We are a small workshop that builds service robots to order for university laboratories. Several of them want a small tracked robot with an extending arm, to fetch bottles and similar things from shelves.

1. Volume is about five a year, each for a single customer. It is a middle-priced product: cost matters, but the robot has to work first.
2. It picks up and sets down 0.5 kg, up to 65 mm wide and kept upright, at any height from 0.5 to 1.5 m.
3. At all those heights it holds the load at least 150 mm ahead of the front of its tracks without tipping over.
4. Parked, it fits a bay 520 mm long, 300 mm wide and 320 mm high. One person carries it, so it weighs no more than 6 kg.
5. It goes from parked to gripping at 1.5 m within 90 seconds, and drives at 0.15 m/s or more when parked.
6. It works for two hours on a charge in mixed driving and fetching. The laboratories' chargers are for 11.1 V lithium packs. The battery must come out without taking the rest apart.
7. One stop button cuts all drives. The arm must then hold its pose and its load. After a restart the robot finds its own pose again without being moved by hand.
8. A camera must see the shelf at every working height. The customers' software needs a 1602 character display (board 80 × 36 mm, holes 75 × 31 mm) and a 56 × 44 mm single-board computer close to the camera.
9. It is used indoors, on dry, level floors, by trained staff. They repair it themselves with hand tools.

---

**What the bay and the shelf ask together**

The gripper must reach 1.5 m from a robot that parks in 520 mm. From a shoulder 100 mm above the floor, two equal arm links would each be about 700 mm long, more than the bay's 680 mm diagonal. Three links would put heavy joint motors far out. Telescopic tubes short enough to park need about four moving stages, each with guides and a drive. I choose a boom that coils up: its whole drive stays down on the base.

**A light base decides where the arm may go**

I allow 2.8 kg for the base, 1.9 kg for housing and boom, and 0.6 kg for the tip. Held level at full stroke, tip and load (1.1 kg) would hang 1.76 m ahead of the front axle. Balancing that from mid-base, 94 mm behind the axle, takes 1.1 × 1.76 / 0.094 = 21 kg. So the controller limits the stroke by the tilt: with a load, 60 mm when level, 600 mm from 60°, 1100 mm from 72° and the full 1550 mm from 78°.

The tilt axis sits at the rear, 102 mm behind the middle, which keeps the load that much further back than a central axis would. Unless the arm is stowed, the tracks creep at 100 mm/s, to keep a sudden stop from tipping the robot. That isn't shown yet: the balance limits allow for braking at 0.2 m/s², so a stop with the power cut must be worked out and tried at full stroke.

**Four strips that are flat in the coil and stiff outside**

One flat strip coils well but folds sideways. Four strips of 0.5 × 19 mm spring steel, standing on edge, have a sideways second moment of only 4 × 19 × 0.5³ / 12 = 0.8 mm⁴. Leaned 33° into a W, they have 4 × 286 × sin²33° = 339 mm⁴, and 804 mm⁴ against sagging. The greatest bending moment at the nose is about 5.5 N m, which gives 5500 × 8 / 804 = 55 MPa. Polypropylene ribbon, woven round each pair and sewn between the pairs, lets the strips slide as they coil.

The hub's radius is 50 mm, so winding strains the steel by 0.25 / 50 = 0.5 %. That calls for hardened strip. Three turns would store about 1110 mm, barely the 1100 mm needed at 72°. Four store 1550 mm in a chamber 155 mm across, which still fits the width.

Two zigzag guides in the nose hold the W. A sliding collar supports it further out: it travels with the tip until its tape runs out at 775 mm, half the stroke. A heel on the collar rests on the boom's middle ridge, so that the tape cannot cock it.

**Pushing with the coil**

The hub pushes the boom out, so the coil tries to swell. Sixteen acetal rollers round the chamber contain it. Lifting 1.7 kg of boom, tip and load takes 17 N, plus friction and the pull of the spring reels. The worm gear motor gives 1 N m × 4 × 0.85 / 0.075 m = 45 N, and 80 N at its current limit. Friction is the thin point: 5.5 N m presses the boom into the nose's slits, which span 45 mm, with about 120 N at each end. At a friction of 0.3 that takes 73 N. If the boom runs out steeply and is tilted down afterwards, it rubs much less. The coil may lie tight or loose, so the length is read at the cable reel and not at the hub.

**Torque at each joint**

- Tilt: tip and load need 6 N m. Housing and boom add under 4 N m. A 3.5 N m worm gear motor through 5.36:1 gives 17 N m. At the 27 N m current limit the last wheel's teeth carry 27 / 0.015 = 1.8 kN, so these gears are case-hardened steel. The shaft runs in two 6800 bearings and a bush.
- Wrist: the load needs 0.5 × 9.81 × 0.075 = 0.37 N m. A micro gear motor and a 26:1 worm give 0.86 N m. At 1.8 N m the teeth see about 90 MPa, too much for nylon, so the wheels are bronze. Each worm has its own two bearings, which take the thrust off the motor.
- Neck: allowing 0.25 kg at 0.18 m, it needs 0.44 N m, from the same drive.
- Gripper: on a 65 mm bottle each finger presses with about 14 N, so 0.5 kg needs a friction of 0.18. On thin things it is 6.5 N and 0.38, within reach of the rubber pads.
- Tracks: two 0.6 N m motors pull 39 N together and drive at 0.19 m/s.

**Making five a year**

No mould pays at this volume. Housings, wheels, cheeks and fingers are laser-sintered nylon, with bearing seats and pin holes reamed. Lid and tray shrink differently, so the lid's pin holes are drilled through the tray's, and the two stay a pair. The gear plate, case and tilt arms are milled aluminium, because they hold gear centres and carry the arm. The deck is bent steel sheet. Motors, bearings, link tracks, tape-measure retractors and sensors are bought.

**Wires to a tip that moves 1.5 m**

Power and a serial bus run in a four-core flat cable on a spring reel with a slip ring. It hangs free beside the boom. A second drive board sits in a box under the tip, so four cores suffice. The camera, display and computer ride on a folding neck above the tip and rise with the gripper.

**Building and servicing**

The tub takes its motors, board and tracks first, then the tilt drive and the deck. The housing tray goes on the tilt arms. The boom is woven on the bench, clamped to the hub and laid through its guides; the hub's motor winds it in once the lid is on. Nose, collar and tip follow. The battery goes in last, through the belly on its own hatch. The nose comes off with its guides still pinned in.

**Check against the brief**

- 0.5 kg from 0.5 to 1.5 m: met by geometry; 1.5 m needs about 1100 mm of stroke at 72°. Boom stiffness is to be tested, and so is the push: at the full bending moment, friction and weight together exceed the hub's 80 N. The controller must therefore extend the boom only when steep and tilt it down afterwards; this rule isn't in the program yet, and the least angle is to be tested.
- 150 mm ahead of the tracks: met by geometry. The worst height is about 690 mm, with 200 mm. The balance limits rest on estimated masses and are to be tested.
- 65 mm width: met, the pads open to 74 mm. Kept upright: met; at 45 to 78° of tilt, level fingers need the wrist 45 to 12° from square to the boom, and it turns from 6 to 106°.
- Bay: met, 460 × 263 × 250 mm with the head's cable, in 520 × 300 × 320 mm. Mass: 5.26 kg, met by estimate.
- 90 s: about 70 s at rated speed and up to 3 s for the extra tilting, but friction may slow the boom; to be tested. Driving speed: met, 0.19 m/s.
- Two hours: the 11.1 V, 5 Ah lithium pack suits the chargers and allows 2.5 A on average. Both track motors draw 1.4 A, but everything at rated load draws 4.2 A and lasts 1.2 h. To be tested on real duty.
- Stop and hold: the button cuts both boards. Tilt and hub have self-locking worms. The small worms alone lock only above a friction of about 0.1, so they also rely on their 380:1 gearheads. To be tested.
- Restart: the sensors are there, but this stays open until the two waiting rules below are programmed. Tilt, wrist, neck and head read absolute angles, the boom winds in to a switch, and the fingers open to their current limit, so a held load must be taken out first. The controller must therefore keep them shut until the operator orders them open. The boom must also wait until the operator has driven the robot clear of the shelf, because at 72° winding in 100 mm pulls the gripper down by 95 mm.
- Camera view: to be tested. Display and computer mountings: met, with display posts at 75 × 31 mm in a case 80.8 × 36.4 mm inside, and 62 × 46.8 mm in the head shell for the 56 × 44 mm computer.
- Battery access: met, four screws. Repair with hand tools: met for boards and battery, missed for pressed bearings and pins. Punches, and sleeves for pressing them in a bench vice, come with each robot. Cost: not costed; parts and labour must be priced before release.

I accept some weak spots. Low down, the loaded boom can hardly extend. Parked, the fingertips clear the floor by only 12 mm, so door sills are out.

I don't accept that the gap under the housing is open and can pinch a finger: protection there is missed. A touch-sensitive strip must stop the tilt motor and raise the arm again; its room above the deck has to be worked out, because the parked hub motor clears the deck by only 2 mm.

The model that follows doesn't have the strip. The robot can't be released before the strip and the rules for boom and fingers work and the punches and sleeves are ready.

design.py (build123d, millimetres) builds the pieces and their assembly, and ends with product, the parts list, where each made piece names the folder of its shop programs. Its other words: bodies: what moves as one, the first standing still; joins: how the copies of a body hold; joints: a tree, each at 0 in the pose drawn; stops: copies that meet at the end of a range; loops: pins that close a linkage; couples: gears, screws, belts and cables; rolls: how it runs on the floor; cables: drawn only; order: each copy with the way it comes from, and how far; show: about six seconds of the product at work; along: threaded on before the wire is fixed; slings: cloth or cord fast to two bodies; bends: pressed aside as the other moves; yearly: how many are made in a year; spec: the ratings, loads, sizes and flows of such a product; drives: what moves each axis; tools: tool points with their payload; tolerances: datums, sizes and fits that matter, by piece. Part 1 of 5:

FILE: design.py
"""Tracked mobile manipulator with a fold-and-roll boom. It faces -x and stands stowed; its left side is -y."""
import functools
import math

from build123d import *


# ---------------------------------------------------------------- pose
TILT_POSE = 4.5  # the arm stands this far above level, so that the fingers clear the floor
WRIST_POSE = 6  # fingers ahead of straight down
NECK_POSE = 14  # neck above the boom's line
LINK_POSE = 4  # finger links above level
WHEEL_POSE = {(-1, -1): 3, (-1, 1): -5, (1, -1): 1, (1, 1): 1}
STROKE, TILT_RANGE, WRIST_RANGE, NECK_RANGE, HEAD_RANGE, GRIP_RANGE = 1550, 85, 100, 165, 110, 92.5
COLLAR_STATION = 775  # length of the rear retractor's tape
# The base stands free, so the controller limits the stroke by the tilt: degrees above level, and the stroke allowed from there up.
# The centre of mass then stays 10 behind the front axle, with the neck forward, the guides' play taken up, boom, housing and tub bent, and the tracks braking at 0.2 m/s2.
STROKE_LOADED = {0: 60, 15: 90, 30: 170, 45: 310, 60: 600, 65: 760, 70: 980, 72: 1100, 75: 1300, 78: STROKE}
STROKE_EMPTY = {0: 300, 15: 350, 30: 460, 45: 660, 60: 1050, 65: 1250, 70: 1520, 71: STROKE}
CREEP_SPEED = 100  # mm/s of the tracks unless the arm is stowed, so that the stop button can't tip the robot

# ---------------------------------------------------------------- tracks and wheels
LINKS, GROOVES, PIN_R = 25, 17, 31.7  # links of a track, grooves of a sprocket, radius of the hinge pins on it
LINK_TURN = 2 * 360 / GROOVES  # a link lies on the wheel as a chord, over two grooves
LINK_PITCH = 2 * PIN_R * math.sin(math.radians(LINK_TURN / 2))
AXLE_X = (LINKS - GROOVES / 2) * LINK_PITCH / 4
TRACK_Y, TRACK_W, TRACK_PHASE = 108, 28, 16
LINK_OUT, LINK_IN, TOOTH_H, TOOTH_W = 1.8, 1.52, 5.5, 18  # faces and guide teeth, from the pins' line
PAD_T, PAD_W, PAD_ARM, PAD_SWEEP = 2, 27, 12.5, 12
AXLE_Z = PIN_R + LINK_OUT + PAD_T
WHEEL_Y, WHEEL_R, CORE_L, DISC_T, BOLT_R = 93, 28, 25, 4.5, 12.5
HUB_FLANGE_D, HUB_FLANGE_T, HUB_BOSS_D, HUB_BORE_D, HUB_BORE_L, HUB_SET_AT = 34, 3, 15, 6.02, 11, 6.5
IDLER_BASE_D, IDLER_BASE_T, IDLER_SHOULDER_D, IDLER_AXLE_D, IDLER_AXLE_BORE = 20, 1.4, 10.5, 8, 4.2
TAKE_UP, NUT_PLATE, NUT_PLATE_SINK, AXLE_WASHER_T = 2.5, (16, 12, 3), 1.8, 3  # each idler slides so far either way to tension its track
TRACK_MOTOR_D, TRACK_MOTOR_L, TRACK_MOTOR_PCD = 28, 77, 22

# ---------------------------------------------------------------- chassis
FRONT_X, REAR_X, SIDE_Y, BELLY_Z, FLOOR_Z, DECK_Z = -113, 111, 91, 17.5, 20, 56.5
WALL, BROW_X, BROW_ANGLE, SILL_Z = 4, 92, 28, 42  # the deck slopes down ahead of and behind the brows
INNER_Y = SIDE_Y - WALL
DECK_T, DECK_R, DECK_Y, FLANGE_X, FLANGE_H = 1.5, 1.5, INNER_Y - 0.2, (-72, 44), 14
DECK_SCREW_X, DECK_SCREW_Z, CLINCH_HOLE, DECK_SLOT = (-61, -46, 38), 48, 4.2, 9
DECK_HOLES = [(70, 14, 13), (36, -73, 13)]  # x, y, diameter: the arm's harness, the gear case's wires
REAR_SCREW_Y, REAR_SPARE_Y, CHARGE_Y, REAR_SCREW_Z = (-29, -2, 25), -83, 52, 34  # a row of six holes: the left one stays empty, the right one takes the charge socket
BATTERY_X, BATTERY_Y, BATTERY_H, SIDE_FOAM_X = (-68, 67), (38.5, 82.5), 25, (-40, 40)
STRAP_W, STRAP_T, STRAP_POST, FOAM_L, FOAM_W, FOAM_T, FOAM_GAP = 14, 2.5, 7.4, 18, 12, 3, 2
PLUG, PLUG_AT = (22, 10.2, 5.2), (31, 48.2)  # a mated XT30 pair on the strap
HATCH_X, HATCH_Y, HATCH_GAP, HATCH_SCREW_X, HATCH_SCREW_Y = (-79.5, 78.5), (35, 84), 0.3, (-74.5, 73.5), (40.4, 78.6)
HATCH_KEY_Y, HATCH_NOTCH_D = (46, 52), 15
RIB_X, RIB_T, RIB_TOP = (-76, 23, 45), 4, 34  # ribs in the tub
BOARD_L, BOARD_W, BOARD_T, BOARD_HOLES, BOARD_HOLE_D = 64, 56, 1.6, (57, 49), 2.4
MOTOR_SOCKETS, SENSOR_SOCKETS = [(-15, 24), (-15, -24), (2, -24), (2, 24)], [(17, 24), (17, -24), (17, -16), (-25.5, 15)]
BUS_SOCKET, SUPPLY_SOCKET, STOP_SOCKET, CHARGE_SOCKET = (28, 2), (47, 19.5), (43, -24), (36, 20)
SOCKET_PITCH = {"PH": 2, "EH": 2.5, "ZH": 1.5}  # JST series: EH for the bus, ZH for the stop button, PH for the rest
POWER_L, POST_H = 22, 5  # the base's board is longer by its power stage
ANGLE_RING, READER, READER_GAP, READER_SINK = (12, 8, 3), (3, 8, 6), 1, 0.7  # a joint's magnet, and the angle sensor beside its rim

# ---------------------------------------------------------------- tilt drive
PIVOT = (102, 65)
GEAR_M, GEAR_SHIFT, BACKLASH = 1, 0.3, 0.04
MOTOR_TEETH, COUNTER_TEETH, PINION_TEETH, TILT_TEETH = 14, 30, 12, 30
COUNTER_ANGLE, MOTOR_ANGLE = 228, 207  # from each axis to the next
GEAR_W, TILT_GEAR_W, GEAR_GAP, GEAR_LEAD_IN = 8, 11, 0.3, 0.4
PLATE_Y, CASE_Y, CASE_FLOOR = (-59, -53), (-85.5, -59), 6
CASE_FRONT, CASE_REAR, CASE_TOP, CASE_CHIN = 70, 120.5, 95, 46.5
CASE_SCREWS, CASE_DOWELS, CASE_SINK = [(54, 27), (101, 27), (71, 68), (96, 90)], [(88, 25.5), (72, 75)], 6.5
PLATE_SCREW_X, WIRE_GUIDE_HOLES = (46, 64, 95), [(84, 82.7), (84, 89.3)]
PLATE_SEAT, PLATE_TAP_DEEP, CASE_DOWEL_DEEP = (18.99, 16), 13, 6.5
CASE_RELIEF = 1.5
CASE_PORT_Y, CASE_PORT_Z, GROMMET_D, STOP_D = -72, 86, 7, 8
STOP_LUGS = [(x, y) for x in (-1.6, 1.6) for y in (-1.4, 1.4)]  # of the stop button's contact and its lamp
SHAFT_D, JOURNAL_D, END_D, COUNTER_D, COUNTER_JOURNAL_D = 12, 10, 8, 8, 6
TILT_FLATS, COUNTER_FLATS = 8, 6.4  # across the four flats that carry each wheel
SUPPORT_Y, HOOD_X, HOOD_Y, HOOD_Z = (23, 35), (22, 90.5), -17, 62.5
ARM_Y, ARM_W, ARM_X, ARM_H, ARM_BOSS_R, ARM_SCREW_X, ARM_PIN_D = (-38, -14), 12, (46, 120), 10, 10, (54, 66, 115), 4
# Worm gear motors: box length, width, height; shaft to end; can diameter, length; shaft diameter, flat, length; bush; screw places from the shaft, thread
TILT_MOTOR = dict(box=(58, 40, 33), end=18, can=(31, 52), shaft=(8, 7, 15), bush=13, screws=((-33, 9), 14), thread=4)
HUB_MOTOR = dict(box=(46, 32, 25), end=14.5, can=(24.4, 31), shaft=(6, 5.5, 14), bush=10, screws=((-25, 8), 9), thread=3)

# ---------------------------------------------------------------- reel housing; z = 0 is the boom's middle
BOOM_Z, BOOM_Y, HALF_H, SKIN = 92.5, -14, 13.5, 3
INSIDE_H = HALF_H - SKIN
HUB_AT, HUB_R, CHAMBER_R = (39, 52), 50, 77.5
DISC_R, RING_R = 85, 81.5
RING_ANGLES, RAISED_ANGLES = [*range(13, 167, 17), 185, 211, -19, -34, -51], (-66, -81)
SIGHT_ANGLE, SIGHT_W, SIGHT_H = 5, 6, 18  # the slot in the rear rim
ROLLER_ANGLES = [*(a + 8.5 for a in range(13, 150, 17)), 175.5, 198, -3, -26.5, -42.5, -58.5, -73.5]
ROLLER_D, ROLLER_L, ROLLER_BORE, ROLLER_PIN = 5, 14.6, 2.1, (2, 24)
ROLLER_PIN_TOP, LID_PIN_D = 11, 2.25  # where the pins end in the lid, and their holes there
LID_PEGS, PEG_D, PEG_H = [(76, -39), (-48, 8)], 5, 8
PEG_HOLE_D, PEG_SLOT_W, PEG_SLIDE = 5.9, 5.25, 0.75  # the front peg's hole, and the rear one's slot, which is so much longer either way
LID_HOLE_D, LID_SINK_D, BLOCK_HOLE_D = 2.9, 4.9, 3.6  # coarse clearance for the 2.2 screws, their heads and the 2.9 screws, since lid and tray shrink by different amounts
BLOCK_STEP_Y, BLOCK_STEP = (10, 16), 4  # the block's back steps in where it meets the disc
BLOCK_X, BLOCK_Y, NECK_Y, WINDOW_X, WINDOW_Y = (36, 123), -52, (-44, 17), (3, 36), -26.5
LOBE_X, LOBE_Y, LOBE_WINDOW_Y, LOBE_WINDOW_H = (-52, 3), -98, (-72, -55), 16
SUNK_SCREWS = [*((x, -47.5) for x in (43, 65, 86, 108, 118)), (115, -26), (110, -5), (119, -5), (-39, 13)]
RAISED_SCREWS, KEY_HOLE_D = [(43, -37), (88, -30)], 3.5
LOBE_CORNERS, LOBE_MIDDLE = [(x, y) for x in (-47.5, -1.5) for y in (-50, -88)], (-24.5, -71)
REEL_AT, REEL_R, REEL_FLOOR, REEL_ROOF, REEL_FRONT, COVER_Y = (-76, 50), 27, -22.5, 8, -109, 71.5
COVER_SCREWS = [(-101.5, 75.5), (-55, 75.5)]
REEL_AXLE_D, REEL_BORE, CORE_D, REEL_PACK = 8, 6.2, 1.3, (7, 26.6)  # 15 turns of four-core flat cable, 1590 long
SPOOL_Z, STEM_D, SPRING_D, SPRING_H, SLIP_RING_D, REEL_LEAD_R = -4.8, 12.4, 40, 6, 26, 23.5
REEL_RING = (39.8, 30, 2)  # the magnet by which the reel's turns are counted
HUB_M, HUB_PINION_TEETH, HUB_RING_TEETH, BOSS_R, BOSS_T = 1.5, 12, 48, 42, 2.5
HUB_AXLE_D, HUB_SHOULDER_D, HUB_BEARING_Z = 6, 8, (-5.5, 5)
GUIDE_X, GUIDE_T, GUIDE_SIZE, GUIDE_SLIT = (0, -7, -14), 3, (12.4, 24), (6.2, 20.6)

# ---------------------------------------------------------------- boom
STRIP_T, STRIP_W, TAPE_T, RIBBON_T = 0.5, 19, 0.08, 0.45
TURNS = 4
COIL_PITCH = (CHAMBER_R - HUB_R) / (TURNS + 1)
PAIR_PITCH, STRIP_PITCH = 2.7, STRIP_T + 2 * TAPE_T + RIBBON_T
FOLD, OPEN_STRIP_PITCH, OPEN_PAIR_PITCH = 33, 11.3, 23.55  # each open strip's lean from upright, and the spacings there
OPENS_AT, SLIT_PLAY = -17, 0.3
RIBBON_W, WEAVE_PITCH, WEAVE_AT = 23, 33, 12  # the ribbon's loops leave a strip bare at this x, and at each pitch from it
RIBBON_END, STRIP_ENDS = -5, (15, 35, 68, 91.5)  # in the tip collar, from the innermost strip; paid out, the others run 28, 68 and 95 ahead
ROOT_Y, ROOT_X, CLAMP_T = 48.5, (-2, 14), 3  # the hub's flat, and the strips' tails under the clamp
ROOT_SCREW_X, ROOT_SCREW_Z, ROOT_HOLE_D = 7, 4.75, 3.2
ROOT_TURN = 44  # the root lies this far beyond the whole turns, so that the boom still leaves the hub along a tangent at full stroke
FIX_X, FIX_HOLE_D = (58, 72), 2.3  # screws through the innermost strip

# ---------------------------------------------------------------- nose, collar, retractors
NOSE_X, NOSE_L, NOSE_Y, NOSE_Z, NOSE_WALL = -124, 51, 32, (-30.5, 27.5), 4.5
NOSE_FLANGE_T, NOSE_FLANGE_Z, NOSE_SCREW_Y, NOSE_SCREW_Z = 6, 22, (-17, 0, 17), 17.8
ZIGZAG_X, ZIGZAG_T, ZIGZAG_PIN_Z, HOME_Z, HOME_D = (-13, -41), 8, (13, -4, -17), -5.5, 5.3
ZIGZAG_PIN_DEEP, DRIVER_D = 11, 6
HOME_X, HOME_L, HOME_GAP, HOME_PIN_D, HOME_STOP_D, HOME_MAGNET = -49, 18, 4, 7, 11.6, (5, 3)  # the switch's face, and the tip's pin that brings the magnet to it
HOME_BORE_D, HOME_LEAD_IN = HOME_PIN_D + 1.2, 1  # the pin's way through the sliding collar
COLLAR_X, COLLAR_L, COLLAR_Y, COLLAR_H, SHELF_Z = -191, 16, 26, 11.5, 14
HEEL_END, HEEL_W, HEEL_Z, HEEL_LEAD_IN = 20, 12, 9.3, 1  # the sliding collar's heel, over the boom's middle ridge
COMB_T, COMB_Z, COMB_SCREW_Y, COMB_SCREW_Z = 2, (1, 11.3), (7.5, 16), 8.3  # the plate on the collar's front
CASE_W, CASE_H, BLADE_W, BLADE_T, BLADE_Y = 30, 10.5, 6, 0.4, -11  # pocket tape measure
BLADE_SPOOL_R = 5
HOOK_L, HOOK_W, HOOK_H, HOOK_X = 13, 16, 14, (-30.5, -39.5)  # each hook ahead of its retractor

# ---------------------------------------------------------------- tip; x = 0 at the wrist and neck axes, y = z = 0 on the boom
TIP_X, TIP_SPAN, TIP_Y, CHEEK_T = -309, (-8, 94), 25.5, 3
WRIST_Z, NECK_Z, WHEEL_AT, WHEEL_W, BARREL_R = -24.5, 34.5, -19.5, 7, 6.5
UPPER_CHEEK_Y, MOTOR_BLOCK_Z, CHEEK_R = 19.5, 31.5, 10
LEFT_CHEEK_SCREWS = [(14, 12.2), (24.5, 12.2), (35, 12.2), (15, 28.2), (24.5, 28.2)]
RIGHT_CHEEK_SCREWS = [(-3, 15.5), (7, 15.5), (17, 15.5), (32, 15.5), (32, 26.5), (12, 24.5)]
LID_CHEEK_SCREWS = {-1: [(14, -3), (24.5, -3), (35, -3), (24.5, -15.5), (35, -15.5)], 1: [(-4, -8), (5, -8), (25, -8), (39, -8), (19.5, -15.5), (39, -15.5)]}
LID_WALL_Z, LID_HOLE_AT = -4, (14, 33)  # the top of the lid's right wall, and the small hole in its corner
BOX_X, BOX_Y, BOX_Z, BOX_SEAM, BOX_WALL, BOX_SCREW_X, BOX_SCREW_Y = (11, 105), 36.5, (-68, -19.5), -36.5, 2, (30, 85), 31.3
WORM_M, WORM_R, WORM_TEETH, SECTOR_TEETH, WORM_BACKLASH = 0.8, 4, 26, 15, 0.15  # the backlash comes off the worm
WHEEL_HEX, WHEEL_HUB, WORM_WHEEL_TIP = 11, (15, 2.1), 0.9  # the addendum in modules
WORM_LEAD = math.pi * WORM_M
WORM_L, WORM_SHOULDER, WORM_FACE, WRIST_WORM_LEAN = 7, (5.6, 5.3), 9.5, 25  # the shoulder's diameter and end, and the motor's face, from the worm's middle
WORM_BEARING, WORM_LEDGE_D = (4, 9, 2.5), 7.4  # 684 open, and the ledge behind its outer ring
WORM_END = WORM_SHOULDER[1] + WORM_BEARING[2]
N20_W, N20_H, N20_L, N20_CAP, N20_SHAFT, N20_FLOAT = 12, 10, 32, (7.6, 5), (3, 2.5, 10), 0.25
PIVOT_D, PIVOT_BEARING = 3, (8, 4, 9.5, 0.9)  # F693: outside, width, flange, its thickness
CHEEK_DOWEL, LEFT_CHEEK_DOWELS, HEAD_DOWELS = (2, 8), [(0, -5), (33.5, 28.3)], [(-24, 22), (-24, 3)]
FRONT_WALL, FRONT_WINDOW, FRONT_WINDOWS = 2, 2.2, [(23, 8), (11.8, -8), (0, 8)]
PRESS, DOWEL_PRESS = 0.05, 0.03  # interference in reamed nylon, and in aluminium
PIN_PRESS = 0.01  # of an m6 pin in its bearing, which takes 0.008 of the balls' 0.013 to 0.02 of play
CLEARANCE = {3: 3.4, 4: 4.5}
TIE_BUNDLE, TIE_W, TIE_T, SLEEVE_PORT, FLAT_PORT = 6.5, 2.5, 1, (57, -32.5), (10, -40)  # cable ties inside the box
LEAD_NOTCH_D = 14  # in the box's front wall, behind the palm

# ---------------------------------------------------------------- gripper; origin on the wrist axis, fingers toward -z
INNER_PIVOT, PIVOT_STEP, LINK_L, LINK_W, LINK_T = (10, -28), 7, 38, 6.4, 4.8
SECTOR_SPAN, SECTOR_BACKLASH, SECTOR_ROOT = 7, 0.08, (0.54, 5.48)  # teeth of a drive link; the round foot of each gap, and its distance from the pivot
PALM_X, PALM_GAP, COLUMN_Y, COLUMN_R = 7, 2.6, 7.7, 15
PIVOT_SEAT, PIVOT_BACK = -5.2, 8.3  # the link screws' heads, and the rear faces that they end in
PALM_SCREWS = [(9.8, -14), (15.5, -14), (10, -18.6), (3.3, -41)]
SLEEVE_D, SLEEVE_BORE, LINK_BORE = 3.5, 2.3, 3.53
TOE_IN = 0.6  # of each finger's face, so that the tips meet first when the pivots' play is taken up
HOLDER_X, CLASP_X, FINGER_X, FINGER_TIP_X, FINGER_L, FINGER_IN, GRIP_PAD_T = 7, 9.6, 7.8, 5.5, 63, -9, 2
FINGER_PIN_D, FINGER_PINS = 1.5, [(-5, -12), (7, -12), (-5, -24), (3, -24)]

# ---------------------------------------------------------------- neck and head; the head's origin is on its axis
NECK_L, BAR_Y, BAR_Z, BAR_WALL, SPLICE_X, SPLICE_SCREW_X = 119, 7, (-12.5, -3.5), 1.6, (52, 72), (58, 65)
HARNESS_CLIP, COLLAR_CLIP_AT, NECK_CLIP_X = (7.4, 3.2), (46, -7), (48, 112)  # width and height of the clips that hold the head's leads
HEAD_CHEEK_Y, HEAD_WHEEL_AT, BRACKET_X = 17.5, 11.5, -28
HEAD_SCREWS = {-1: [(-14, 20), (-9, 12), (-14, 4), (-14, -6.5)], 1: [(-22.2, 29), (-6.6, 26), (-22.2, 14), (-22.2, -6.5)]}
BRACKET_SCREWS = [(-4, 15), (-4, 30)]
SHELL_X, SHELL_Y, SHELL_Z, SHELL_WALL = (-62, -28), 31, (1, 55), 2.6
TAB_T, TAB_Y, TAB_Z, TAB_SCREW_AT = 3.5, (8.5, 20.5), -11, (14.5, -3)  # under the shell's back, on each side of the neck
VENTS, VENT_PITCH, VENT_Y, VENT_Z = 5, 3.7, -4.5, (5, 21)
FACE_Y, FACE_Z, FACE_T, LENS_Y, RANGER_Y, LENS_Z = 22.5, (22.5, 54.5), 5, -3.5, 10.5, 40
CAMERA_DEEP = 7.5  # its board behind the cover's face
CATCH_Z, CATCH_T, CATCH_BARB = (32, 44), 1.15, 0.7  # the cover's snap arms
DISPLAY_X, DISPLAY_Y, DISPLAY_H, DISPLAY_WALL = (-64, -44.4), 42, 39.6, 1.6
LCD_BOARD, LCD_HOLES, LCD_BEZEL, LCD_VIEW, LCD_FRONT, LCD_BACK = (80, 36, 1.6), (75, 31), (71.3, 24.3), (64.5, 16), 7.6, 10.5  # 1602 module


# ================================================================ features
ADD, CUT, KEEP = Mode.ADD, Mode.SUBTRACT, Mode.INTERSECT
X, Y, Z = Vector(1, 0, 0), Vector(0, 1, 0), Vector(0, 0, 1)


def polar(centre, radius, angle):
    return centre[0] + radius * math.cos(math.radians(angle)), centre[1] + radius * math.sin(math.radians(angle))


def about(middle, half):
    return middle - half, middle + half


def seat(point, way, x=None):
    """A place whose z points along way: out of the work, for a screw."""
    return Plane(origin=point, z_dir=way, x_dir=x).location


def outline(*corners, r=0):
    """A polygon. A corner's third number, or else r, rounds it."""
    with BuildSketch() as sketch:
        Polygon(*[c[:2] for c in corners], align=None)
        for c in corners:
            if radius := c[2] if len(c) > 2 else r:
                fillet(sketch.vertices().sort_by_distance((c[0], c[1], 0))[0], radius)
    return sketch.sketch


def rect(u, v, r=0):
    return outline((u[0], v[0]), (u[1], v[0]), (u[1], v[1]), (u[0], v[1]), r=r)


def discs(radius, *centres):
    with BuildSketch() as sketch:
        with Locations(*centres):
            Circle(radius)
    return sketch.sketch


def slot(a, b, width):
    with BuildSketch() as sketch:
        SlotCenterPoint(((a[0] + b[0]) / 2, (a[1] + b[1]) / 2), b, width)
    return sketch.sketch


def push(sketch, axis, span, mode=ADD, at=Location()):
    """Extrudes a sketch along an axis, over span. The sketch is drawn in the two other axes, in their order."""
    low, high = sorted(span)
    plane = Plane(at * {"x": Plane.YZ.offset(low), "y": Plane.XZ.offset(-high), "z": Plane.XY.offset(low)}[axis].location)
    extrude(plane * sketch, amount=high - low, dir=plane.z_dir, mode=mode)


def block(x, y, z, mode=ADD, at=Location()):
    push(rect(sorted(x), sorted(y)), "z", z, mode, at)


def spin(*profile, mode=ADD, at=Location()):
    """Revolves (radius, z) corners about z."""
    revolve(at * Plane.XZ.location * outline(*profile), Axis(at), mode=mode)


def rounds(places, *steps, mode=CUT):
    """Stepped holes or pins under each place: steps are (diameter, from depth, to depth)."""
    with Locations(*places):
        for d, start, end in steps:
            with Locations((0, 0, -(start + end) / 2)):
                Cylinder(d / 2, abs(end - start), mode=mode)


def screw_holes(places, d, grip, length, sink=0):
    """For thread-forming screws: clearance through grip, then a pilot of 0.8 d; a counterbore of sink over the head."""
    rounds(places, (d + 0.3, -0.01, grip), (0.8 * d, grip, length + 1), *[(1.9 * d + 0.5, -sink, 0)] * bool(sink))


def countersinks(places, d, depth, sink=0):
    """Clearance holes for ISO 10642 screws."""
    head, clear = 1.12 * d, CLEARANCE[d] / 2
    for place in places:
        spin((0, sink + 0.1), (head, sink + 0.1), (head, 0), (clear, clear - head), (clear, -depth), (0, -depth), mode=CUT, at=place)


def lead_ins(places, d, size=0.4):
    """A chamfer at the mouth of a bore under each place."""
    for place in places:
        spin((0, 0), (d / 2 + size, 0), (d / 2 - 1.2, -size - 1.2), (0, -size - 1.2), mode=CUT, at=place)


def teeth(m, count, shift=0.0, backlash=BACKLASH, first=0.0, tip=1.0, root=1.25):
    """An involute wheel of 20 degrees, with a tooth at the angle first."""
    pitch, base = m * count / 2, m * count / 2 * math.cos(math.radians(20))
    outer, inner = pitch + m * (tip + shift), pitch - m * (root - shift)
    involute = lambda r: math.sqrt(max(r * r / base / base - 1, 0)) - math.acos(min(base / r, 1))
    half = lambda r: math.degrees((m * (math.pi / 2 + 2 * shift * math.tan(math.radians(20))) - backlash) / (2 * pitch) + involute(pitch) - involute(r))
    foot, edges = max(base, inner), []
    radii = (foot, 0.6 * foot + 0.4 * outer, outer)
    for k in range(count):
        a = first + k * 360 / count
        at = lambda r, side, a=a: Vector(polar((0, 0), r, a + side * half(r)))
        edges += [Edge.make_three_point_arc(*[at(r, side) for r in radii]) for side in (-1, 1)]
        edges += [Edge.make_line(at(outer, -1), at(outer, 1)), Edge.make_line(at(inner, 1), at(inner, -1, a + 360 / count))]
        edges += [Edge.make_line(at(inner, side), at(foot, side)) for side in (-1, 1) if foot > inner]
    return Face(Wire(edges))


def hexagon(flats):
    return outline(*[polar((0, 0), flats / math.sqrt(3), 60 * k) for k in range(6)])


def worm_teeth(count, width, first):
    """A wheel about z, with right-hand teeth at the worm's lead angle. It is not throated."""
    twist = math.degrees(width * WORM_M / (2 * WORM_R) / (WORM_M * count / 2))
    face = Pos(0, 0, -width / 2) * teeth(WORM_M, count, backlash=0, first=first - twist / 2, tip=WORM_WHEEL_TIP)
    return Solid.extrude_linear_with_rotation(face, (0, 0, 0), (0, 0, width), twist)


def d_section(d, over):
    """A round with a flat toward +y."""
    return discs(d / 2, (0, 0)) & rect((-d, d), (-d, over - d / 2))


def square_section(d, flats):
    """A round with four flats."""
    return discs(d / 2, (0, 0)) & rect(about(0, flats / 2), about(0, flats / 2))


def reader_at(place, turn):
    """An angle sensor's place beside the magnet on the z of a place."""
    return place * Rot(0, 0, turn) * Pos(ANGLE_RING[0] / 2 + READER_GAP, 0, -READER_SINK)


def reader_pocket(place, depth=READER[2] + 0.2):
    block((-0.1, READER[0] + 0.1), about(0, READER[1] / 2 + 0.1), (0, depth), CUT, place)


def clip(place, wide, high):
    """An open loop on a face, that leads are pressed into."""
    loop = rect(about(0, wide / 2 + 1.3), (-0.5, high + 1.3), 1.2) - rect(about(0, wide / 2), (0, high), 1.5)
    push(loop - rect(about(0, 1.1), (high - 1, high + 2)), "x", about(0, 2), at=place)


def worm_bed():
    """Diameter and span of each step of a worm's bed: ledges, bearing seats, room for the thread."""
    return [(WORM_LEDGE_D, (-WORM_FACE, WORM_END + 0.6)), (WORM_BEARING[1] + 0.05, about(0, WORM_END + 0.05)), (2 * (WORM_R + WORM_M) + 1, about(0, WORM_L / 2 + 0.4))]


def worm_pocket(place, side, across=N20_H, deep=N20_W):
    """The bed of an N20 motor and its worm, open toward side (1 or -1) of the place's y. The ledges take the worm's thrust; the motor floats endwise, and is only kept from turning."""
    tail = -WORM_FACE - N20_L - N20_FLOAT
    block(about(0, across / 2 + 0.1), (-side * (deep / 2 + 0.1), 20 * side), (tail + N20_CAP[1], N20_FLOAT - WORM_FACE), CUT, place)
    for width, z in [*worm_bed(), (N20_CAP[0] + 0.8, (tail, tail + N20_CAP[1])), (4, (tail - 4, tail))]:  # the lead leaves by the last
        push(slot((0, 0), (0, 20 * side), width), "z", z, CUT, place)


def bearing_seats(places, depth=CHEEK_T):
    rounds(places, (PIVOT_BEARING[0] - PRESS, 0, depth))
    lead_ins(places, PIVOT_BEARING[0], 0.3)


def barrel(low, high, radius=BARREL_R, at=Location()):
    """A pivot barrel along y, with a nub at each end that bears on an inner ring only."""
    push(discs(radius, (0, 0)), "y", (low + 0.4, high - 0.4), at=at)
    push(discs(2.3, (0, 0)), "y", (low, high), at=at)


def ring_seat(bearing):
    """Steps the barrel's end at a pivot bearing down for the joint's magnet."""
    push(discs(BARREL_R + 1, (0, 0)) - discs(ANGLE_RING[1] / 2 - 0.1, (0, 0)), "z", (0, RING_AT + ANGLE_RING[2]), CUT, bearing)


# ================================================================ frames
ARM = Pos(PIVOT[0], 0, PIVOT[1]) * Rot(0, TILT_POSE, 0) * Pos(-PIVOT[0], 0, -PIVOT[1])
HOUSING = ARM * Pos(0, 0, BOOM_Z)
HUB = HOUSING * Pos(*HUB_AT, 0)
REEL = HOUSING * Pos(*REEL_AT, 0)
NOSE = HOUSING * Pos(NOSE_X, BOOM_Y, 0)
COLLAR = HOUSING * Pos(COLLAR_X, BOOM_Y, 0)
TIP = HOUSING * Pos(TIP_X, BOOM_Y, 0)
WRIST = TIP * Pos(0, 0, WRIST_Z) * Rot(0, WRIST_POSE, 0)
NECK = TIP * Pos(0, 0, NECK_Z) * Rot(0, -NECK_POSE, 0)
HEAD = NECK * Pos(NECK_L, 0, 0) * Rot(0, NECK_POSE, 0)
SIDES = (-1, 1)  # left, right


# ================================================================ tracks and wheels
def track_point(s):
    """A point of the hinge pins' line, s along it from under the rear axle, going forward."""
    straight, half = 2 * AXLE_X, 180 / LINK_TURN * LINK_PITCH
    lap, s = divmod(s, straight + half)
    x, z = (AXLE_X - s, -PIN_R) if s < straight else polar((-AXLE_X, 0), PIN_R, -90 - 180 * (s - straight) / half)
    return Vector(x, 0, z) * (-1 if lap % 2 else 1)


def link_place(k):
    a, b = (track_point(TRACK_PHASE + LINK_PITCH * i) for i in (k, k + 1))
    return seat((a + b) / 2, (b - a).cross(Y), b - a)


def wheel_place(end, side):
    """End is -1 in front; z points out of the robot, and a groove on x meets a guide tooth."""
    angle = WHEEL_POSE[end, side] * 360 / GROOVES - 90 - LINK_TURN * (TRACK_PHASE + LINK_PITCH / 4 - 2 * AXLE_X * (end < 0)) / LINK_PITCH
    x, z = polar((0, 0), 1, angle)
    return seat((end * AXLE_X, side * WHEEL_Y, AXLE_Z), side * Y, (x, 0, z))


TRACKS = [Pos(0, side * TRACK_Y, AXLE_Z) for side in SIDES]
PADS = [track * link_place(k) * Pos(0, 0, LINK_OUT) for track in TRACKS for k in range(LINKS)]
SPROCKETS, IDLERS = ([wheel_place(end, side) for side in SIDES] for end in SIDES)
WHEEL_BOLTS = [Rot(0, 0, 45 + 90 * k) * Pos(BOLT_R, 0, 0) for k in range(4)]
TRACK_MOTORS = [seat((-AXLE_X, side * INNER_Y, AXLE_Z), side * Y, X) for side in SIDES]
TRACK_MOTOR_HOLES = [Pos(*polar((0, 0), TRACK_MOTOR_PCD / 2, 45 + 90 * k), 0) for k in range(4)]
TRACK_MOTOR_SCREWS = [motor * hole * Pos(0, 0, WALL) for motor in TRACK_MOTORS for hole in TRACK_MOTOR_HOLES]
NUT_PLATES = [seat((AXLE_X, side * (INNER_Y + NUT_PLATE_SINK), AXLE_Z), -side * Y, X) for side in SIDES]


def make_track():
    """A bought link track, closed."""
    pins = [track_point(TRACK_PHASE + LINK_PITCH * k) for k in range(LINKS)]
    plates, guides = [], []
    for a, b in zip(pins, pins[1:] + pins[:1]):
        half, place = (b - a).length / 2, Pos((a.X + b.X) / 2, (a.Z + b.Z) / 2) * Rot(0, 0, math.degrees(math.atan2(b.Z - a.Z, b.X - a.X)))
        plates.append(place * rect(about(0, half - 1), (-LINK_IN, LINK_OUT)).face())
        guides += [place * outline((x - 2.6, 0), (x - 1.2, -TOOTH_H), (x + 1.2, -TOOTH_H), (x + 2.6, 0)).face() for x in about(0, half / 2)]
    with BuildPart() as track:
        push(Sketch(plates), "y", about(0, TRACK_W / 2 - 0.4))
        push(Sketch(guides), "y", about(0, TOOTH_W / 2))
        push(discs(LINK_OUT - 0.05, *[(p.X, p.Z) for p in pins]), "y", about(0, TRACK_W / 2))  # knuckles
        push(discs(0.8, *[(p.X, p.Z) for p in pins]), "y", about(0, TRACK_W / 2 + 0.3))  # ends of the pins
    return track.part


def pad_outline():
    nose, tail = (PAD_ARM + PAD_SWEEP) / 2, -(PAD_ARM + PAD_SWEEP) / 2
    return outline((nose, 0, 3), (nose - PAD_SWEEP, PAD_W / 2), (tail, PAD_W / 2, 1.2), (tail + PAD_SWEEP, 0), (tail, -PAD_W / 2, 1.2), (nose - PAD_SWEEP, -PAD_W / 2), r=2)


def make_tread_pad():
    with BuildPart() as pad:
        push(pad_outline(), "z", (0, PAD_T))
    return pad.part


def wheel_core():
    """The grooved drum that both kinds of wheel share."""
    spin((0, 0), (WHEEL_R - 1, 0), (WHEEL_R, 1), (WHEEL_R, CORE_L), (0, CORE_L))
    root = PIN_R - TOOTH_H - 3.2
    groove = outline((root, -2.2), (WHEEL_R + 1, -4.1), (WHEEL_R + 1, 4.1), (root, 2.2))
    push(Sketch([Rot(0, 0, k * 360 / GROOVES) * groove.face() for k in range(GROOVES)]), "z", (TRACK_Y - WHEEL_Y - TOOTH_W / 2 - 0.6, CORE_L), CUT)


def make_sprocket():
    with BuildPart() as core:
        wheel_core()
        push(discs(HUB_FLANGE_D / 2 + 0.15, (0, 0)), "z", (0, HUB_FLANGE_T), CUT)
        push(discs(HUB_BOSS_D / 2 + 0.1, (0, 0)), "z", (0, CORE_L), CUT)
        rounds(WHEEL_BOLTS, (3.4, 0, -CORE_L))
        rounds([seat((0, 0, HUB_SET_AT), -Y)], (4.4, 0, WHEEL_R))  # way to the set screw
    return core.part


def make_idler():
    with BuildPart() as core:
        wheel_core()
        rounds([Location()], (16 - PRESS, 0, -5), (14, 0, -CORE_L), (16 - PRESS, 5 - CORE_L, -CORE_L))  # 688 bearings
        lead_ins([Rot(180, 0, 0), Pos(0, 0, CORE_L)], 16)
        countersinks([bolt * Rot(180, 0, 0) for bolt in WHEEL_BOLTS], 3, CORE_L)
    return core.part


def wheel_disc(bore):
    with BuildPart() as disc:
        rim = WHEEL_R - 2.6
        spin((bore / 2, 0), (WHEEL_R, 0), (WHEEL_R, DISC_T + 1, 0.9), (rim + 0.6, DISC_T + 1), (rim - 0.6, DISC_T), (bore / 2, DISC_T))
        rounds(WHEEL_BOLTS, (3.4, 0, -DISC_T))
        with BuildSketch(Plane.XY.offset(DISC_T)):
            with Locations(*WHEEL_BOLTS):
                RegularPolygon(5.8 / 2, 6, major_radius=False)  # pockets for M3 nuts
        extrude(amount=-2.4, mode=CUT)
    return disc.part


def make_sprocket_disc():
    return wheel_disc(4.5)


def make_idler_disc():
    return wheel_disc(10)


def make_wheel_hub():
    with BuildPart() as hub:
        spin((0, 0), (HUB_FLANGE_D / 2, 0), (HUB_FLANGE_D / 2, HUB_FLANGE_T), (HUB_BOSS_D / 2, HUB_FLANGE_T), (HUB_BOSS_D / 2, CORE_L - 0.5), (HUB_BOSS_D / 2 - 0.5, CORE_L), (0, CORE_L))
        spin((0, 0), (HUB_BORE_D / 2, 0), (HUB_BORE_D / 2, HUB_BORE_L), (2, HUB_BORE_L + 0.6), (2, CORE_L), (0, CORE_L), mode=CUT)  # the motor's 6 mm shaft; M4
        rounds([seat((0, 0, HUB_SET_AT), -Y)], (4, 0, HUB_BOSS_D))  # M4 set screw
        countersinks([bolt * Rot(180, 0, 0) for bolt in WHEEL_BOLTS], 3, HUB_FLANGE_T)
    return hub.part


def turned(profile, bore=0):
    """Revolves an outside profile round a through bore."""
    spin((bore / 2, profile[0][1]), *profile, (bore / 2, profile[-1][1]))


def idler_axle_profile():
    foot, r = SIDE_Y - WHEEL_Y, IDLER_AXLE_D / 2
    return [(IDLER_BASE_D / 2, foot), (IDLER_BASE_D / 2, foot + IDLER_BASE_T), (IDLER_SHOULDER_D / 2, foot + IDLER_BASE_T), (IDLER_SHOULDER_D / 2, 0), (r, 0), (r, CORE_L - 0.4), (r - 0.4, CORE_L)]


def make_idler_axle():
    """One screw runs through it and the tub's slot into the nut plate, and clamps its flange to the wall."""
    with BuildPart() as axle:
        turned(idler_axle_profile(), IDLER_AXLE_BORE)
    return axle.part


def nut_plate_outline():
    return rect(about(0, NUT_PLATE[0] / 2), about(0, NUT_PLATE[1] / 2), 1.5)


def make_nut_plate():
    with BuildPart() as plate:
        push(nut_plate_outline() - discs(2, (0, 0)), "z", (0, NUT_PLATE[2]))  # M4
    return plate.part


# ================================================================ chassis
DECK_SCREWS = [seat((x, side * SIDE_Y - side * 1.5, DECK_SCREW_Z), side * Y) for side in SIDES for x in DECK_SCREW_X]
REAR_SCREWS = [seat((REAR_X, y, REAR_SCREW_Z), X) for y in REAR_SCREW_Y]
PLATE_REAR_SCREW = seat((REAR_X, sum(PLATE_Y) / 2, REAR_SCREW_Z), X)
PLATE_SCREWS = [seat((x, sum(PLATE_Y) / 2, BELLY_Z), -Z) for x in PLATE_SCREW_X]
SUPPORT_SCREWS = [seat((PIVOT[0] - 9, y, BELLY_Z), -Z) for y in (REAR_SCREW_Y[0], sum(SUPPORT_Y) / 2)]
BASE_BOARD = Pos(-33, 6, FLOOR_Z + POST_H)
BOARD_SCREWS = [Pos(i * BOARD_HOLES[0] / 2, j * BOARD_HOLES[1] / 2, BOARD_T) for i in SIDES for j in SIDES]
STRAP_Z = FLOOR_Z + BATTERY_H + FOAM_GAP
HATCH_SCREWS = [seat((x, y, BELLY_Z), -Z) for x in HATCH_SCREW_X for y in HATCH_SCREW_Y]
BATTERY_MIDDLE = sum(BATTERY_Y) / 2
STRAP_SCREWS = [Pos(x + end * (FOAM_GAP + STRAP_POST / 2), BATTERY_MIDDLE, STRAP_Z + STRAP_T) for end, x in zip(SIDES, BATTERY_X)]
FOAM_PADS = ([seat((x + end * FOAM_GAP, BATTERY_MIDDLE, FLOOR_Z + BATTERY_H / 2), -end * X, Z) for end, x in zip(SIDES, BATTERY_X)]
             + [seat((x, BATTERY_Y[0] - FOAM_GAP, FLOOR_Z + 1 + FOAM_W / 2), Y, X) for x in SIDE_FOAM_X])
BATTERY_PLUG, CHARGE_JACK = Pos(*PLUG_AT, STRAP_Z + 1), seat((REAR_X, CHARGE_Y, REAR_SCREW_Z), X, Y)


def brow_z(x, below=0):
    """Height of the deck's top at x, or of a face below it."""
    return DECK_Z - below / math.cos(math.radians(BROW_ANGLE)) - (abs(x) - BROW_X) * math.tan(math.radians(BROW_ANGLE))


def deck_line(below, r):
    knee = BROW_X - below * math.tan(math.radians(BROW_ANGLE / 2))
    return [(FRONT_X, brow_z(FRONT_X, below)), (-knee, DECK_Z - below, r), (knee, DECK_Z - below, r), (REAR_X, brow_z(REAR_X, below))]


def board_posts(board):
    rounds([board * screw for screw in BOARD_SCREWS], (5, BOARD_T, BOARD_T + POST_H), mode=ADD)
    screw_holes([board * screw for screw in BOARD_SCREWS], 2.2, BOARD_T, 6.5)


def hatch_plan(grow=0):
    """A key at its front edge lets it in one way round only."""
    key = rect((HATCH_X[0] - 3 - grow, HATCH_X[0] + 3), (HATCH_KEY_Y[0] - grow, HATCH_KEY_Y[1] + grow), 1)
    return rect((HATCH_X[0] - grow, HATCH_X[1] + grow), (HATCH_Y[0] - grow, HATCH_Y[1] + grow), 3 + grow) + key


def make_battery_hatch():
    """The battery comes out of the belly on it, and lies between foam pads with room to swell."""
    with BuildPart() as hatch:
        push(hatch_plan(), "z", (BELLY_Z, FLOOR_Z))
        for y in ((HATCH_Y[0], BATTERY_Y[0] - FOAM_GAP), (BATTERY_Y[1], HATCH_Y[1])):
            block((BATTERY_X[0] + 2, BATTERY_X[1] - 2), y, (FLOOR_Z, FLOOR_Z + 5))
        for x in SIDE_FOAM_X:
            block(about(x, FOAM_L / 2), (HATCH_Y[0], BATTERY_Y[0] - FOAM_GAP), (FLOOR_Z, FLOOR_Z + 1 + FOAM_W))
        for screw in STRAP_SCREWS:
            block(about(screw.position.X, STRAP_POST / 2), about(BATTERY_MIDDLE, FOAM_W / 2), (FLOOR_Z, STRAP_Z))
        screw_holes(STRAP_SCREWS, 2.9, STRAP_T, 9.5)
        countersinks(HATCH_SCREWS, 3, FLOOR_Z - BELLY_Z)
    return hatch.part

def make_chassis():
    with BuildPart() as tub:
        push(outline(*deck_line(0, 3), (REAR_X, BELLY_Z, 3), (FRONT_X, BELLY_Z, 3)), "y", about(0, SIDE_Y))
        block((FRONT_X + WALL - 0.5, REAR_X - WALL), about(0, INNER_Y), (FLOOR_Z, DECK_Z), CUT)
        push(outline(*deck_line(DECK_T + 0.1, 0), (REAR_X, DECK_Z), (FRONT_X, DECK_Z)), "y", about(0, INNER_Y), CUT)
        block((REAR_X - WALL, REAR_X), (-INNER_Y, SUPPORT_Y[1] + 0.3), (SILL_Z, DECK_Z), CUT)  # the tilt drive overhangs here
        push(rect(about(0, 79), (35, DECK_Z)) + rect((57, 75), (27, 29.5)), "x", (FRONT_X, FRONT_X + WALL), CUT)  # front opening and slot
        push(hatch_plan(HATCH_GAP) + discs(HATCH_NOTCH_D / 2, (HATCH_X[1] + 2, BATTERY_MIDDLE)), "z", (BELLY_Z, FLOOR_Z), CUT)  # with a notch for a finger
        for x in HATCH_SCREW_X:
            for y in ((HATCH_Y[0] - 5, HATCH_SCREW_Y[0] + 4.5), (HATCH_SCREW_Y[1] - 4.5, INNER_Y)):
                block(about(x, 4.1), y, (FLOOR_Z, FLOOR_Z + 7))  # lugs for the hatch
        rounds(HATCH_SCREWS, (4, FLOOR_Z - BELLY_Z, FLOOR_Z - BELLY_Z + 5.5))  # M3 heat-set inserts
        rib_y = PLATE_Y[0] - 0.3
        block((RIB_X[0], RIB_X[2] + RIB_T / 2), (rib_y - RIB_T, rib_y), (FLOOR_Z, RIB_TOP))
        for x in RIB_X:
            block(about(x, RIB_T / 2), (-INNER_Y, rib_y), (FLOOR_Z, RIB_TOP))
        board_posts(BASE_BOARD)
        rounds([BASE_BOARD * Pos(BOARD_L / 2 + POWER_L - 3, side * (BOARD_W / 2 - 3), 0) for side in SIDES], (4, 0, POST_H), mode=ADD)  # rests under the power stage
        block((TILT_MOTOR_AT[0] - 41, TILT_MOTOR_AT[0] + 19), (PLATE_Y[1], HOOD_Y - 2), (FLOOR_Z - 1.2, FLOOR_Z), CUT)  # bed of the tilt motor
        rounds(TRACK_MOTORS, (16.2, 0, -WALL))
        countersinks(TRACK_MOTOR_SCREWS + PLATE_SCREWS, 3, WALL)
        for plate in NUT_PLATES:
            push(rect(about(0, NUT_PLATE[0] / 2 + TAKE_UP), about(0, NUT_PLATE[1] / 2 + 0.25), 1.5), "z", (0, NUT_PLATE_SINK), CUT, plate)
            push(slot((-TAKE_UP, 0), (TAKE_UP, 0), CLEARANCE[4]), "z", (-WALL, 0), CUT, plate)
        rounds([CHARGE_JACK], (8.3, 0, WALL))
        rounds(DECK_SCREWS, (6.2, -2, 0), (3.4, 0, WALL))
        rounds(REAR_SCREWS + SUPPORT_SCREWS + [PLATE_REAR_SCREW, seat((REAR_X, REAR_SPARE_Y, REAR_SCREW_Z), X)], (3.4, 0, WALL))
    return tub.part


def deck_plan(front=FRONT_X, rear=REAR_X):
    """The deck from above, with the tilt drive's notch, the reliefs beside the flanges, and slots by which it comes off the harness."""
    relief = lambda x, side: rect(x, sorted((side * DECK_Y, side * (DECK_Y - 4.5))))
    return (rect((front, rear), about(0, DECK_Y)) - rect((HOOD_X[0] - 0.3, rear), (PLATE_Y[0] - 0.3, HOOD_Y + 0.3)) - rect((48, rear), (-DECK_Y, HOOD_Y))
            - rect((HOOD_X[1] - 2.3, rear), (HOOD_Y, SUPPORT_Y[1] + 0.3)) - [discs(d / 2, (x, y)) + rect((x, x + 22), about(y, DECK_SLOT / 2)) for x, y, d in DECK_HOLES]
            - [relief(x, side) for side in SIDES for x in ((FLANGE_X[0] - 2, FLANGE_X[0]), (FLANGE_X[1], FLANGE_X[1] + 4))])


def make_deck():
    with BuildPart() as deck:
        top, under = deck_line(0, DECK_R + DECK_T), deck_line(DECK_T, DECK_R)
        for k, end in ((0, -1), (3, 1)):
            under[k] = polar(top[k], DECK_T, -90 - end * BROW_ANGLE)
        push(outline(*top, *under[::-1]), "y", about(0, DECK_Y))
        push(deck_plan(), "z", (0, DECK_Z), KEEP)
        for side in SIDES:
            y, foot = side * DECK_Y, DECK_Z - FLANGE_H
            block(FLANGE_X, (y - 4 * side, y), (0, DECK_Z), CUT)
            push(outline((y - 4 * side, DECK_Z), (y, DECK_Z, DECK_R + DECK_T), (y, foot), (y - side * DECK_T, foot), (y - side * DECK_T, DECK_Z - DECK_T, DECK_R), (y - 4 * side, DECK_Z - DECK_T)), "x", FLANGE_X)
        rounds(DECK_SCREWS, (CLINCH_HOLE, 0, 6))  # M3 self-clinching nuts
    return deck.part


def make_battery_strap():
    """Two sprung jaws beside it hold the battery's plug, which is in reach once the hatch is out."""
    (x0, y, _), (x1, _, _) = (tuple(screw.position) for screw in STRAP_SCREWS)
    gap, top = PLUG[1] / 2 + 0.1, PLUG[2] + 0.1
    with BuildPart() as strap:
        push(rect((x0 - 4, x1 + 4), about(y, STRAP_W / 2), 4), "z", (STRAP_Z, STRAP_Z + STRAP_T))
        block((x0 + 8, x1 - 8), about(y, 1.5), (STRAP_Z + STRAP_T, STRAP_Z + STRAP_T + 4))
        block(about(0, 6), about(0, gap + 1), (-1, 0), at=BATTERY_PLUG)
        for side in SIDES:
            jaw = ((gap, 0), (gap, top), (gap - 0.5, top), (gap + 0.3, top + 1.2), (gap + 1, top + 1.2), (gap + 1, 0))
            push(outline(*[(side * u, v) for u, v in jaw]), "x", about(0, 6), at=BATTERY_PLUG)
        rounds(STRAP_SCREWS, (3.2, 0, STRAP_T))
    return strap.part


def bare_board(longer):
    with BuildPart() as board:
        push(rect((-BOARD_L / 2, BOARD_L / 2 + longer), about(0, BOARD_W / 2)), "z", (0, BOARD_T))
        rounds(BOARD_SCREWS, (BOARD_HOLE_D, 0, BOARD_T))
    return board.part


def make_base_board():
    return bare_board(POWER_L)


def make_tip_board():
    return bare_board(0)


# ================================================================ tilt drive
COUNTER_AT = polar(PIVOT, GEAR_M * (PINION_TEETH + TILT_TEETH) / 2, COUNTER_ANGLE)
TILT_MOTOR_AT = polar(COUNTER_AT, GEAR_M * (MOTOR_TEETH + COUNTER_TEETH) / 2, MOTOR_ANGLE)
GEAR_RATIO = COUNTER_TEETH / MOTOR_TEETH * TILT_TEETH / PINION_TEETH
PLATE_T = PLATE_Y[1] - PLATE_Y[0]
STAGE_1, STAGE_2 = PLATE_T + GEAR_GAP, PLATE_T + 2 * GEAR_GAP + GEAR_W + 0.6  # the gears' inner faces, from the motor's face
CASE_DEEP = PLATE_Y[1] - CASE_Y[0] - CASE_FLOOR


def on_plate(at, turn=0, out=0):
    """A place on the motor's side of the gear plate; z points to the robot's left."""
    return seat((at[0], PLATE_Y[1] - out, at[1]), -Y, X) * Rot(0, 0, turn)


def meshing(count, mate_count, line, mate_first):
    """The angle of one tooth of a wheel whose mate lies toward line and has a tooth at mate_first."""
    return line + 180 / count - (mate_first - line - 180) * mate_count / count


TILT_TURN = -TILT_POSE
COUNTER_TURN = meshing(PINION_TEETH, TILT_TEETH, COUNTER_ANGLE - 180, TILT_TURN)
MOTOR_TURN = meshing(MOTOR_TEETH, COUNTER_TEETH, MOTOR_ANGLE - 180, COUNTER_TURN)
TILT_SHAFT, COUNTERSHAFT, TILT_MOTOR_SHAFT = on_plate(PIVOT, TILT_TURN), on_plate(COUNTER_AT, COUNTER_TURN), on_plate(TILT_MOTOR_AT, MOTOR_TURN)
TILT_MOTOR_HOLES = [(TILT_MOTOR_AT[0] + x, TILT_MOTOR_AT[1] + side * TILT_MOTOR["screws"][1]) for x in TILT_MOTOR["screws"][0] for side in SIDES]
TILT_MOTOR_SCREWS = [on_plate(at, out=PLATE_T) for at in TILT_MOTOR_HOLES]
GEAR_CASE_SCREWS = [on_plate(at, out=CASE_DEEP + CASE_FLOOR - CASE_SINK) for at in CASE_SCREWS]
WIRE_GUIDE_SCREWS = [on_plate(at, out=CASE_DEEP + CASE_FLOOR) for at in WIRE_GUIDE_HOLES]
GROMMET, STOP_BUTTON = seat((CASE_FRONT, CASE_PORT_Y, CASE_PORT_Z), -X), seat((CASE_REAR, CASE_PORT_Y, CASE_PORT_Z), X, Y)
TILT_BEARINGS = [on_plate(PIVOT), seat((PIVOT[0], SUPPORT_Y[0], PIVOT[1]), Y, X)]
TILT_RING_AT = 7.7  # the magnet's shoulder, from that of the right bearing
TILT_READER = reader_at(TILT_BEARINGS[1] * Pos(0, 0, TILT_RING_AT - 1), 90)
ARMS = [ARM * seat((PIVOT[0], y + ARM_W / 2, PIVOT[1]), -Y, X) for y in ARM_Y]
ARM_TOP = BOOM_Z - HALF_H - PIVOT[1]
ARM_SCREWS = [Pos(x, y, -INSIDE_H) for y in ARM_Y for x in ARM_SCREW_X]


def gear_bore(d, over, section=d_section):
    """For a flatted shaft, with room for retaining compound."""
    return section(d + 0.03, over + 0.03)


def spur_gear(module, count, shift, width, bore, d):
    with BuildPart() as gear:
        push(teeth(module, count, shift), "z", (0, width))
        push(bore, "z", (0, width), CUT)
        lead_ins([Rot(180, 0, 0)], d, GEAR_LEAD_IN)
    return gear.part


def make_motor_pinion():
    return spur_gear(GEAR_M, MOTOR_TEETH, GEAR_SHIFT, GEAR_W, gear_bore(*TILT_MOTOR["shaft"][:2]), TILT_MOTOR["shaft"][0])


def make_counter_wheel():
    return spur_gear(GEAR_M, COUNTER_TEETH, -GEAR_SHIFT, GEAR_W, gear_bore(COUNTER_D, COUNTER_FLATS, square_section), COUNTER_D)


def make_tilt_wheel():
    """Case-hardened like the three other gears: at the drive's peak its flanks bear 2070 MPa, and each flat 205."""
    return spur_gear(GEAR_M, TILT_TEETH, -GEAR_SHIFT, TILT_GEAR_W, gear_bore(JOURNAL_D, TILT_FLATS, square_section), JOURNAL_D)


def countershaft_profile():
    r, end = COUNTER_JOURNAL_D / 2 - 0.02, CASE_DEEP - GEAR_GAP
    return [(r - 0.4, 1), (r, 1.4), (r, STAGE_1), (COUNTER_D / 2, STAGE_1), (COUNTER_D / 2, end), (r, end), (r, end + 4.4), (r - 0.4, end + 4.8)]


def make_countershaft():
    face, end = STAGE_1 + GEAR_W, CASE_DEEP - GEAR_GAP
    with BuildPart() as shaft:
        turned(countershaft_profile())
        push(discs(COUNTER_D, (0, 0)) - square_section(2 * COUNTER_D, COUNTER_FLATS), "z", (STAGE_1, face), CUT)
        push(teeth(GEAR_M, PINION_TEETH, GEAR_SHIFT), "z", (face, end))
    return shaft.part


def tilt_shaft_profile():
    """Radius and z of the tilt shaft, from its right end."""
    right, gear_end, r = PLATE_Y[1] - SUPPORT_Y[0], STAGE_2 + TILT_GEAR_W, END_D / 2 - 0.02
    tight, easy = JOURNAL_D / 2 + 0.005, JOURNAL_D / 2 - 0.01  # in the bearings; under the wheel
    ring = right - TILT_RING_AT
    return [(r - 0.4, ring - 3.6), (r, ring - 3.2), (r, ring), (tight - 0.5, ring), (tight, ring + 0.5), (tight, right), (SHAFT_D / 2, right), (SHAFT_D / 2, 0), (tight, 0), (tight, 5), (easy, 5.5),
            (easy, gear_end), (r, gear_end), (r, CASE_DEEP + 4.1), (r - 0.4, CASE_DEEP + 4.5)]


def make_tilt_shaft():
    with BuildPart() as shaft:
        turned(tilt_shaft_profile())
        push(discs(SHAFT_D, (0, 0)) - square_section(2 * SHAFT_D, TILT_FLATS), "z", (STAGE_2, CASE_DEEP), CUT)
        rounds([seat((0, 0, PLATE_Y[1] - y), X) for y in ARM_Y], (ARM_PIN_D, -SHAFT_D, SHAFT_D))
    return shaft.part


def arm_outline():
    x0, x1, low, r = ARM_X[0] - PIVOT[0], ARM_X[1] - PIVOT[0], ARM_TOP - ARM_H, ARM_BOSS_R
    return outline((x0, ARM_TOP, 0), (x0, low, 2), (-r, low, 4), (-r, -r, r - 1), (r, -r, r - 1), (r, low, 4), (x1, low, 2), (x1, ARM_TOP, 0))


def make_tilt_arm():
    with BuildPart() as arm:
        push(arm_outline() - discs(SHAFT_D / 2 + 0.01, (0, 0)), "z", (0, ARM_W))
        rounds([seat((0, 0, ARM_W / 2), X)], (ARM_PIN_D - 0.02, -ARM_BOSS_R - 2, ARM_BOSS_R + 2))
        rounds([seat((x - PIVOT[0], ARM_TOP, ARM_W / 2), Y) for x in ARM_SCREW_X], (4, 0, ARM_H + 3))  # M4
    return arm.part


def case_back():
    """The corners that the gear case and its plate share."""
    return [(REAR_X - WALL, CASE_CHIN, 4.5), (CASE_REAR, CASE_CHIN, 8), (CASE_REAR, CASE_TOP, 4), (CASE_FRONT, CASE_TOP, 4), (CASE_FRONT, 80.5, 4.5), (65, 77, 3)]


def plate_outline():
    return outline((HOOD_X[0] + 1, FLOOR_Z), (REAR_X - WALL, FLOOR_Z), *case_back(), (65, HOOD_Z, 3.5), (HOOD_X[0] + 1, HOOD_Z, 3))


def case_outline():
    return outline((49, FLOOR_Z + 1, 4), (REAR_X - WALL, FLOOR_Z + 1, 4), *case_back(), (65, 58, 4.5), (49, 48, 4))


def case_room():
    """The gears' room, with a bay above it for the stop button and its wires."""
    tip = lambda count, shift: GEAR_M * (count / 2 + 1 + shift) + 0.8
    room = (discs(tip(TILT_TEETH, -GEAR_SHIFT), PIVOT) + discs(tip(COUNTER_TEETH, -GEAR_SHIFT), COUNTER_AT) + discs(tip(MOTOR_TEETH, GEAR_SHIFT), TILT_MOTOR_AT)
            + outline((CASE_FRONT + 3, 79.5), (83, 79.5, 1), (89, 70, 0), (111, 70, 0), (CASE_REAR - 3, 79.5), (CASE_REAR - 3, CASE_TOP - 2.5), (100.5, CASE_TOP - 2.5), (100.5, 85.5, 2),
                      (91.5, 85.5, 2), (91.5, CASE_TOP - 2.5), (CASE_FRONT + 3, CASE_TOP - 2.5), r=3.1))
    return room


def case_reliefs():
    """Shallow steps in the outer face, at its front and its rear corner."""
    return [outline((52, 50), (74, 50), (74, 74), (78, 79), (78, 102), (52, 102), r=3.5), outline((107, 36), (128, 36), (128, 77), (107, 77, 6), r=3.5)]


def make_gear_plate():
    with BuildPart() as plate:
        push(plate_outline(), "y", PLATE_Y)
        rounds([on_plate(PIVOT)], (PLATE_SEAT[0], 0, -5), (PLATE_SEAT[1], 0, -PLATE_T))  # 6800 bearing
        rounds([on_plate(COUNTER_AT)], (8, 0, -PLATE_T))
        rounds([on_plate(TILT_MOTOR_AT)], (TILT_MOTOR["bush"] + 1, 0, -PLATE_T))
        rounds([on_plate(at) for at in CASE_SCREWS], (3, 0, -PLATE_T))  # M3
        rounds([on_plate(at) for at in CASE_DOWELS], (3 - DOWEL_PRESS, 0, -PLATE_T))
        countersinks(TILT_MOTOR_SCREWS, 4, PLATE_T)
        rounds(PLATE_SCREWS + [PLATE_REAR_SCREW], (3, 0, PLATE_TAP_DEEP))  # M3
    return plate.part
